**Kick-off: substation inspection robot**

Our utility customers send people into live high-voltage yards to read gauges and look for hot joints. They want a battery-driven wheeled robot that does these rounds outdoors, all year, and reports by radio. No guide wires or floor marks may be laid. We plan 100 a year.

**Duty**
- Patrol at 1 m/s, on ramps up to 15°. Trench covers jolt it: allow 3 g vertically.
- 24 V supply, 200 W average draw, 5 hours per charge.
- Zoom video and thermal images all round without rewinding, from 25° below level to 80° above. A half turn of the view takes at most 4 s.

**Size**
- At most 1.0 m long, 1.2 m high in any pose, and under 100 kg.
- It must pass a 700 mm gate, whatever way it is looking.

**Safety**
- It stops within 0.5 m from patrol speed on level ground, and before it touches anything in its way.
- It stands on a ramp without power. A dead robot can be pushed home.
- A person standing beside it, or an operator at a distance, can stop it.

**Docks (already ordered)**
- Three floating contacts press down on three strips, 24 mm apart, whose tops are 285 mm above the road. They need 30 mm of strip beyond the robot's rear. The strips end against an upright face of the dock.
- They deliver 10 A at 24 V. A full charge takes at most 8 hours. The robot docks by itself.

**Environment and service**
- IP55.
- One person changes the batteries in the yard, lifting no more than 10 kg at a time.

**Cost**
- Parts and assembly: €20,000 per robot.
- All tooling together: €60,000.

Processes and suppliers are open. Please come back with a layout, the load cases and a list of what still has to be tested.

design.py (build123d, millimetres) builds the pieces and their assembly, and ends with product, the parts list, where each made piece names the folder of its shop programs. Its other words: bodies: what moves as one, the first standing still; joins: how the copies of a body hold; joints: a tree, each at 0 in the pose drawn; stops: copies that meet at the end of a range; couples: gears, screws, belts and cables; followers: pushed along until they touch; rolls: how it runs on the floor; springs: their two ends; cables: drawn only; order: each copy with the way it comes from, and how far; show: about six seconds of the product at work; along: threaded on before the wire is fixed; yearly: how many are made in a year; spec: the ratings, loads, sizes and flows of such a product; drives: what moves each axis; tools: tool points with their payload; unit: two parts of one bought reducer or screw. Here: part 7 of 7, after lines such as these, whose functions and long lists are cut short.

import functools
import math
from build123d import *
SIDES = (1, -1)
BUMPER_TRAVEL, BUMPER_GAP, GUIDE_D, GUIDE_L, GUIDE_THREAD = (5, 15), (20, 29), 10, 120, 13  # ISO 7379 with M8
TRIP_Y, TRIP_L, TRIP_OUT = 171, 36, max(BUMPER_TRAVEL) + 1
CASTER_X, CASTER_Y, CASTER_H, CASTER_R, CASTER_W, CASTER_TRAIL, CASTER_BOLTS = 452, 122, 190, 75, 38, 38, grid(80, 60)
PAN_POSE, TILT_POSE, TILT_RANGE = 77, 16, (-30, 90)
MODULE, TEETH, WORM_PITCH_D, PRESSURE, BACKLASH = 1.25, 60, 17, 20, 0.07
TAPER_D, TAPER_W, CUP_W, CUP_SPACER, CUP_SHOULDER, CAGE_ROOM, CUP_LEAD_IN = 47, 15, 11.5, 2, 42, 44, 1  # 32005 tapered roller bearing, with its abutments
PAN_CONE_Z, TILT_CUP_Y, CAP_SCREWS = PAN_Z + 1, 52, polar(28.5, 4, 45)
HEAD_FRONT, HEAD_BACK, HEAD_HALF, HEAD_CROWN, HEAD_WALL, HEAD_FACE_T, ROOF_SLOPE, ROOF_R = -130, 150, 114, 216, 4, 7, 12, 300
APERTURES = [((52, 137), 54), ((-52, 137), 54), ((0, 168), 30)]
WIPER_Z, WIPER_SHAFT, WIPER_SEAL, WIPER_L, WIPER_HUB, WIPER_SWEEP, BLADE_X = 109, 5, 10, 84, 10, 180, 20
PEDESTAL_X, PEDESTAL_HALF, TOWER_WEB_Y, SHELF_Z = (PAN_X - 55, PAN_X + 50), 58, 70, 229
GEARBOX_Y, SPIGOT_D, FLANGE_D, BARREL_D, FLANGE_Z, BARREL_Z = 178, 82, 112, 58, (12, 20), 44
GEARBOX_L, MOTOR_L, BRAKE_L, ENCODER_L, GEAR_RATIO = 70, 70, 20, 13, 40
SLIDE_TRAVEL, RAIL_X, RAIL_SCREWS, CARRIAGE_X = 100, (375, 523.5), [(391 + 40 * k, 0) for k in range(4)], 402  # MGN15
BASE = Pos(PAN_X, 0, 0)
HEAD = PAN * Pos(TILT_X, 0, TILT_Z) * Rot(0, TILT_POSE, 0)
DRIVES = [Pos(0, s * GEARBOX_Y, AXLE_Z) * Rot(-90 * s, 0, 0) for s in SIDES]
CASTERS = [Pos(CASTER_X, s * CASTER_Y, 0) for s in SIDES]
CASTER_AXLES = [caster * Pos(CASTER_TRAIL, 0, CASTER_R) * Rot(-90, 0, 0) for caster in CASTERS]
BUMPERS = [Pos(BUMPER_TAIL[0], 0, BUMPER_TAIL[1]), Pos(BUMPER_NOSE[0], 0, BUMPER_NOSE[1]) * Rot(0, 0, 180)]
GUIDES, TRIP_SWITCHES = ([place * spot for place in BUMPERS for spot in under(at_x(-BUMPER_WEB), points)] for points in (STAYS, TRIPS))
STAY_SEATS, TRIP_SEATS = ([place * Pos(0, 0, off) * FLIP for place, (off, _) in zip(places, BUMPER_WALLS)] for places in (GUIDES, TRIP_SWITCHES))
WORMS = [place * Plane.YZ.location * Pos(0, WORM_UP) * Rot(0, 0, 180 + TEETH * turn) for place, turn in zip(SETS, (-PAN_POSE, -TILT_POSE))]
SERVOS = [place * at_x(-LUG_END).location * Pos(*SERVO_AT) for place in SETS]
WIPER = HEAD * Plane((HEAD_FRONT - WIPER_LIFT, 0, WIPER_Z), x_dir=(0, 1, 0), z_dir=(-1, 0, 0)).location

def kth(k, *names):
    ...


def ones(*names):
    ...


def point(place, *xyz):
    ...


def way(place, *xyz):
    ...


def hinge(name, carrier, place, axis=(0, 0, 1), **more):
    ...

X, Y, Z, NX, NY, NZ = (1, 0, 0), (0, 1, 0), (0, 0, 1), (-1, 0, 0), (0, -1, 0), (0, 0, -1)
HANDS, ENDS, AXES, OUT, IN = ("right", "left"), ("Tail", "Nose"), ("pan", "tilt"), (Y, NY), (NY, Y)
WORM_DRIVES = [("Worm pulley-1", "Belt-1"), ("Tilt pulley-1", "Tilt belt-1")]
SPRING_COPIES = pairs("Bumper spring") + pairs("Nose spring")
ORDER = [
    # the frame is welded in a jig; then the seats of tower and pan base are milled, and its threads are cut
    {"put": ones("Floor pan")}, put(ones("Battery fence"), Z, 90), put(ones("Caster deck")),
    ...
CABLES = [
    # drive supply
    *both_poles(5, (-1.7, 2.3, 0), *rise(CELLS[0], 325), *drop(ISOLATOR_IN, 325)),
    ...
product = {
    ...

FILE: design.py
    "joints": [
        *[hinge(f"{hand} wheel", "frame", DRIVES[k] * Pos(0, 0, FLANGE_Z[1]), (0, 0, SIDES[k])) for k, hand in enumerate(HANDS)],
        *[hinge(f"{hand} rotor", "frame", DRIVES[k] * Pos(0, 0, -GEARBOX_L - MOTOR_L / 2), (0, 0, SIDES[k])) for k, hand in enumerate(HANDS)],
        *[hinge(f"{hand} caster swivel", "frame", CASTERS[k] * Pos(0, 0, CASTER_H - 10)) for k, hand in enumerate(HANDS)],
        *[hinge(f"{hand} caster wheel", f"{hand} caster swivel", CASTER_AXLES[k]) for k, hand in enumerate(HANDS)],
        hinge("pan", "frame", BASE * Pos(0, 0, PAN_CONE_Z + TAPER_W)),
        hinge("tilt", "pan", HEAD, Y, range=[limit - TILT_POSE for limit in TILT_RANGE]),
        *[hinge(f"{axis} worm", "pan", WORMS[k]) for k, axis in enumerate(AXES)],
        *[hinge(f"{axis} rotor", "pan", SERVOS[k]) for k, axis in enumerate(AXES)],
        hinge("wiper", "tilt", WIPER, NZ, range=[0, WIPER_SWEEP]),
        *[{"name": f"{end.lower()} bumper", "type": "slide", "on": "frame", "moves": f"{end.lower()} bumper",
           "at": point(STAY_SEATS[2 * k]), "axis": way(BUMPERS[k], *NX), "range": [0, BUMPER_TRAVEL[k]]} for k, end in enumerate(ENDS)],
        *[{"name": f"bumper switch {k + 1}", "type": "slide", "on": "frame", "moves": f"bumper switch {k + 1}",
           "at": point(place, 0, 0, TRIP_OUT + 8), "axis": way(place, *Z), "range": [0, TRIP_OUT]} for k, place in enumerate(TRIP_SWITCHES)],
        {"name": "charging slide", "type": "slide", "on": "frame", "moves": "charging slide",
         "at": point(Pos(CARRIAGE_X, 0, SHELF_Z + 7)), "axis": way(Pos(), *X), "range": [0, SLIDE_TRAVEL]},
    ],
    "stops": [
        *[{"joint": "charging slide", "at": end, "between": ["Push rod-1", "Push rod case-1"]} for end in (0, SLIDE_TRAVEL)],
        *[{"joint": f"{end.lower()} bumper", "at": at, "between": [copy, f"{end} stay-1"]}
          for k, end in enumerate(ENDS) for at, copy in ((0, f"{end} guide screw-1"), (BUMPER_TRAVEL[k], f"Bumper bar-{k + 1}"))],
    ],
    "followers": [{"joint": f"bumper switch {k + 1}", "between": [f"Bumper plunger-{k + 1}", f"Bumper bar-{k // 2 + 1}"], "toward": -1} for k in range(4)],
    "springs": [{"copy": SPRING_COPIES[k], "from": ["frame", point(place, 0, 0, BUMPER_GAP[k // 2])], "to": [f"{ENDS[k // 2].lower()} bumper", point(place)]}
                for k, place in enumerate(GUIDES)],
    "couples": [
        *[{"follows": f"{hand} rotor", "drive": f"{hand} wheel", "ratio": GEAR_RATIO, "between": kth(k, "Wheel motor rotor", "Wheel gearbox output"), "unit": True}
          for k, hand in enumerate(HANDS)],
        *[{"follows": f"{axis} worm", "drive": axis, "ratio": -TEETH, "between": kth(k, "Worm", "Worm wheel")} for k, axis in enumerate(AXES)],
        *[{"follows": f"{axis} rotor", "drive": f"{axis} worm", "between": [f"Servo pulley-{k + 1}", WORM_DRIVES[k][0]], "belt": WORM_DRIVES[k][1]}
          for k, axis in enumerate(AXES)],
    ],
    "drives": [
        # a brake gives 20 N m at its wheel: it holds on 15 degrees, and stops at 0.34 g where the robot tips at 0.42 g over the drive wheels and 0.77 g over the casters;
        # the drivers slow it no harder than the brakes
        *[{"joint": f"{hand} wheel", "by": kth(k, "Wheel motor stator", "Wheel motor rotor"), "rated": 22, "peak": 40, "speed": 420, "brake": True}
          for k, hand in enumerate(HANDS)],
        # 0.125 N m x 50 / 15 or 80 / 15 x 0.95 (belt) x 60 x 0.40 (worm); the worms lock themselves
        *[{"joint": axis, "by": kth(k, "Servo stator", "Servo rotor"), "rated": rated, "peak": peak, "speed": speed}
          for k, (axis, rated, peak, speed) in enumerate((("pan", 9.5, 14.5, 60), ("tilt", 15, 23, 30)))],
        {"joint": "wiper", "by": ones("Wiper motor", "Wiper shaft"), "rated": 0.4, "peak": 0.8, "speed": 180},
        {"joint": "charging slide", "by": ones("Push rod case", "Push rod"), "rated": 150, "peak": 200, "speed": 15},
    ],
    "tools": [{"on": "Camera window-1", "at": point(HEAD, HEAD_FRONT, *APERTURES[0][0]), "payload_kg": 0}],
    # It patrols with the drive end first, except up steep ramps. The ultrasonic sensors look level ahead, 320 and 455 high: an echo within 1.5 m of the bumper slows it to 0.2 m/s,
    # and one within 0.6 m stops it, which takes 0.35 m from 1.1 m/s with 0.15 s of delay. The kerb sensor stops it within 0.25 m.
    # It turns on the spot, and backs onto its dock at 0.05 m/s, where scanner and drop sensor look.
    "rolls": {"along": way(Pos(), *NX), "wheels": [[f"{hand} {wheel}", f"{tyre}-{k + 1}"]
                                                    for k, hand in enumerate(HANDS) for wheel, tyre in (("wheel", "Tyre"), ("caster wheel", "Caster tyre"))]},
    "cables": CABLES,
    "order": ORDER,
    "show": [
        {"move": {"roll": 600, "pan": -PAN_POSE, "tilt": -TILT_POSE}, "seconds": 2},
        {"move": {"pan": -PAN_POSE - 60, "tilt": 45}, "seconds": 2},
        {"move": {"wiper": WIPER_SWEEP}, "seconds": 1},
        {"move": {"wiper": 0}, "seconds": 1},
        {"move": {"roll": 1000, "pan": 0, "tilt": 0}, "seconds": 2.3},
        {"move": {"charging slide": SLIDE_TRAVEL}, "seconds": 1.2},
    ],
    "spec": {"grams": 80000, "volts": 24, "watts": 200, "run_hours": 5, "ip": 55, "use": "outdoor"},
}
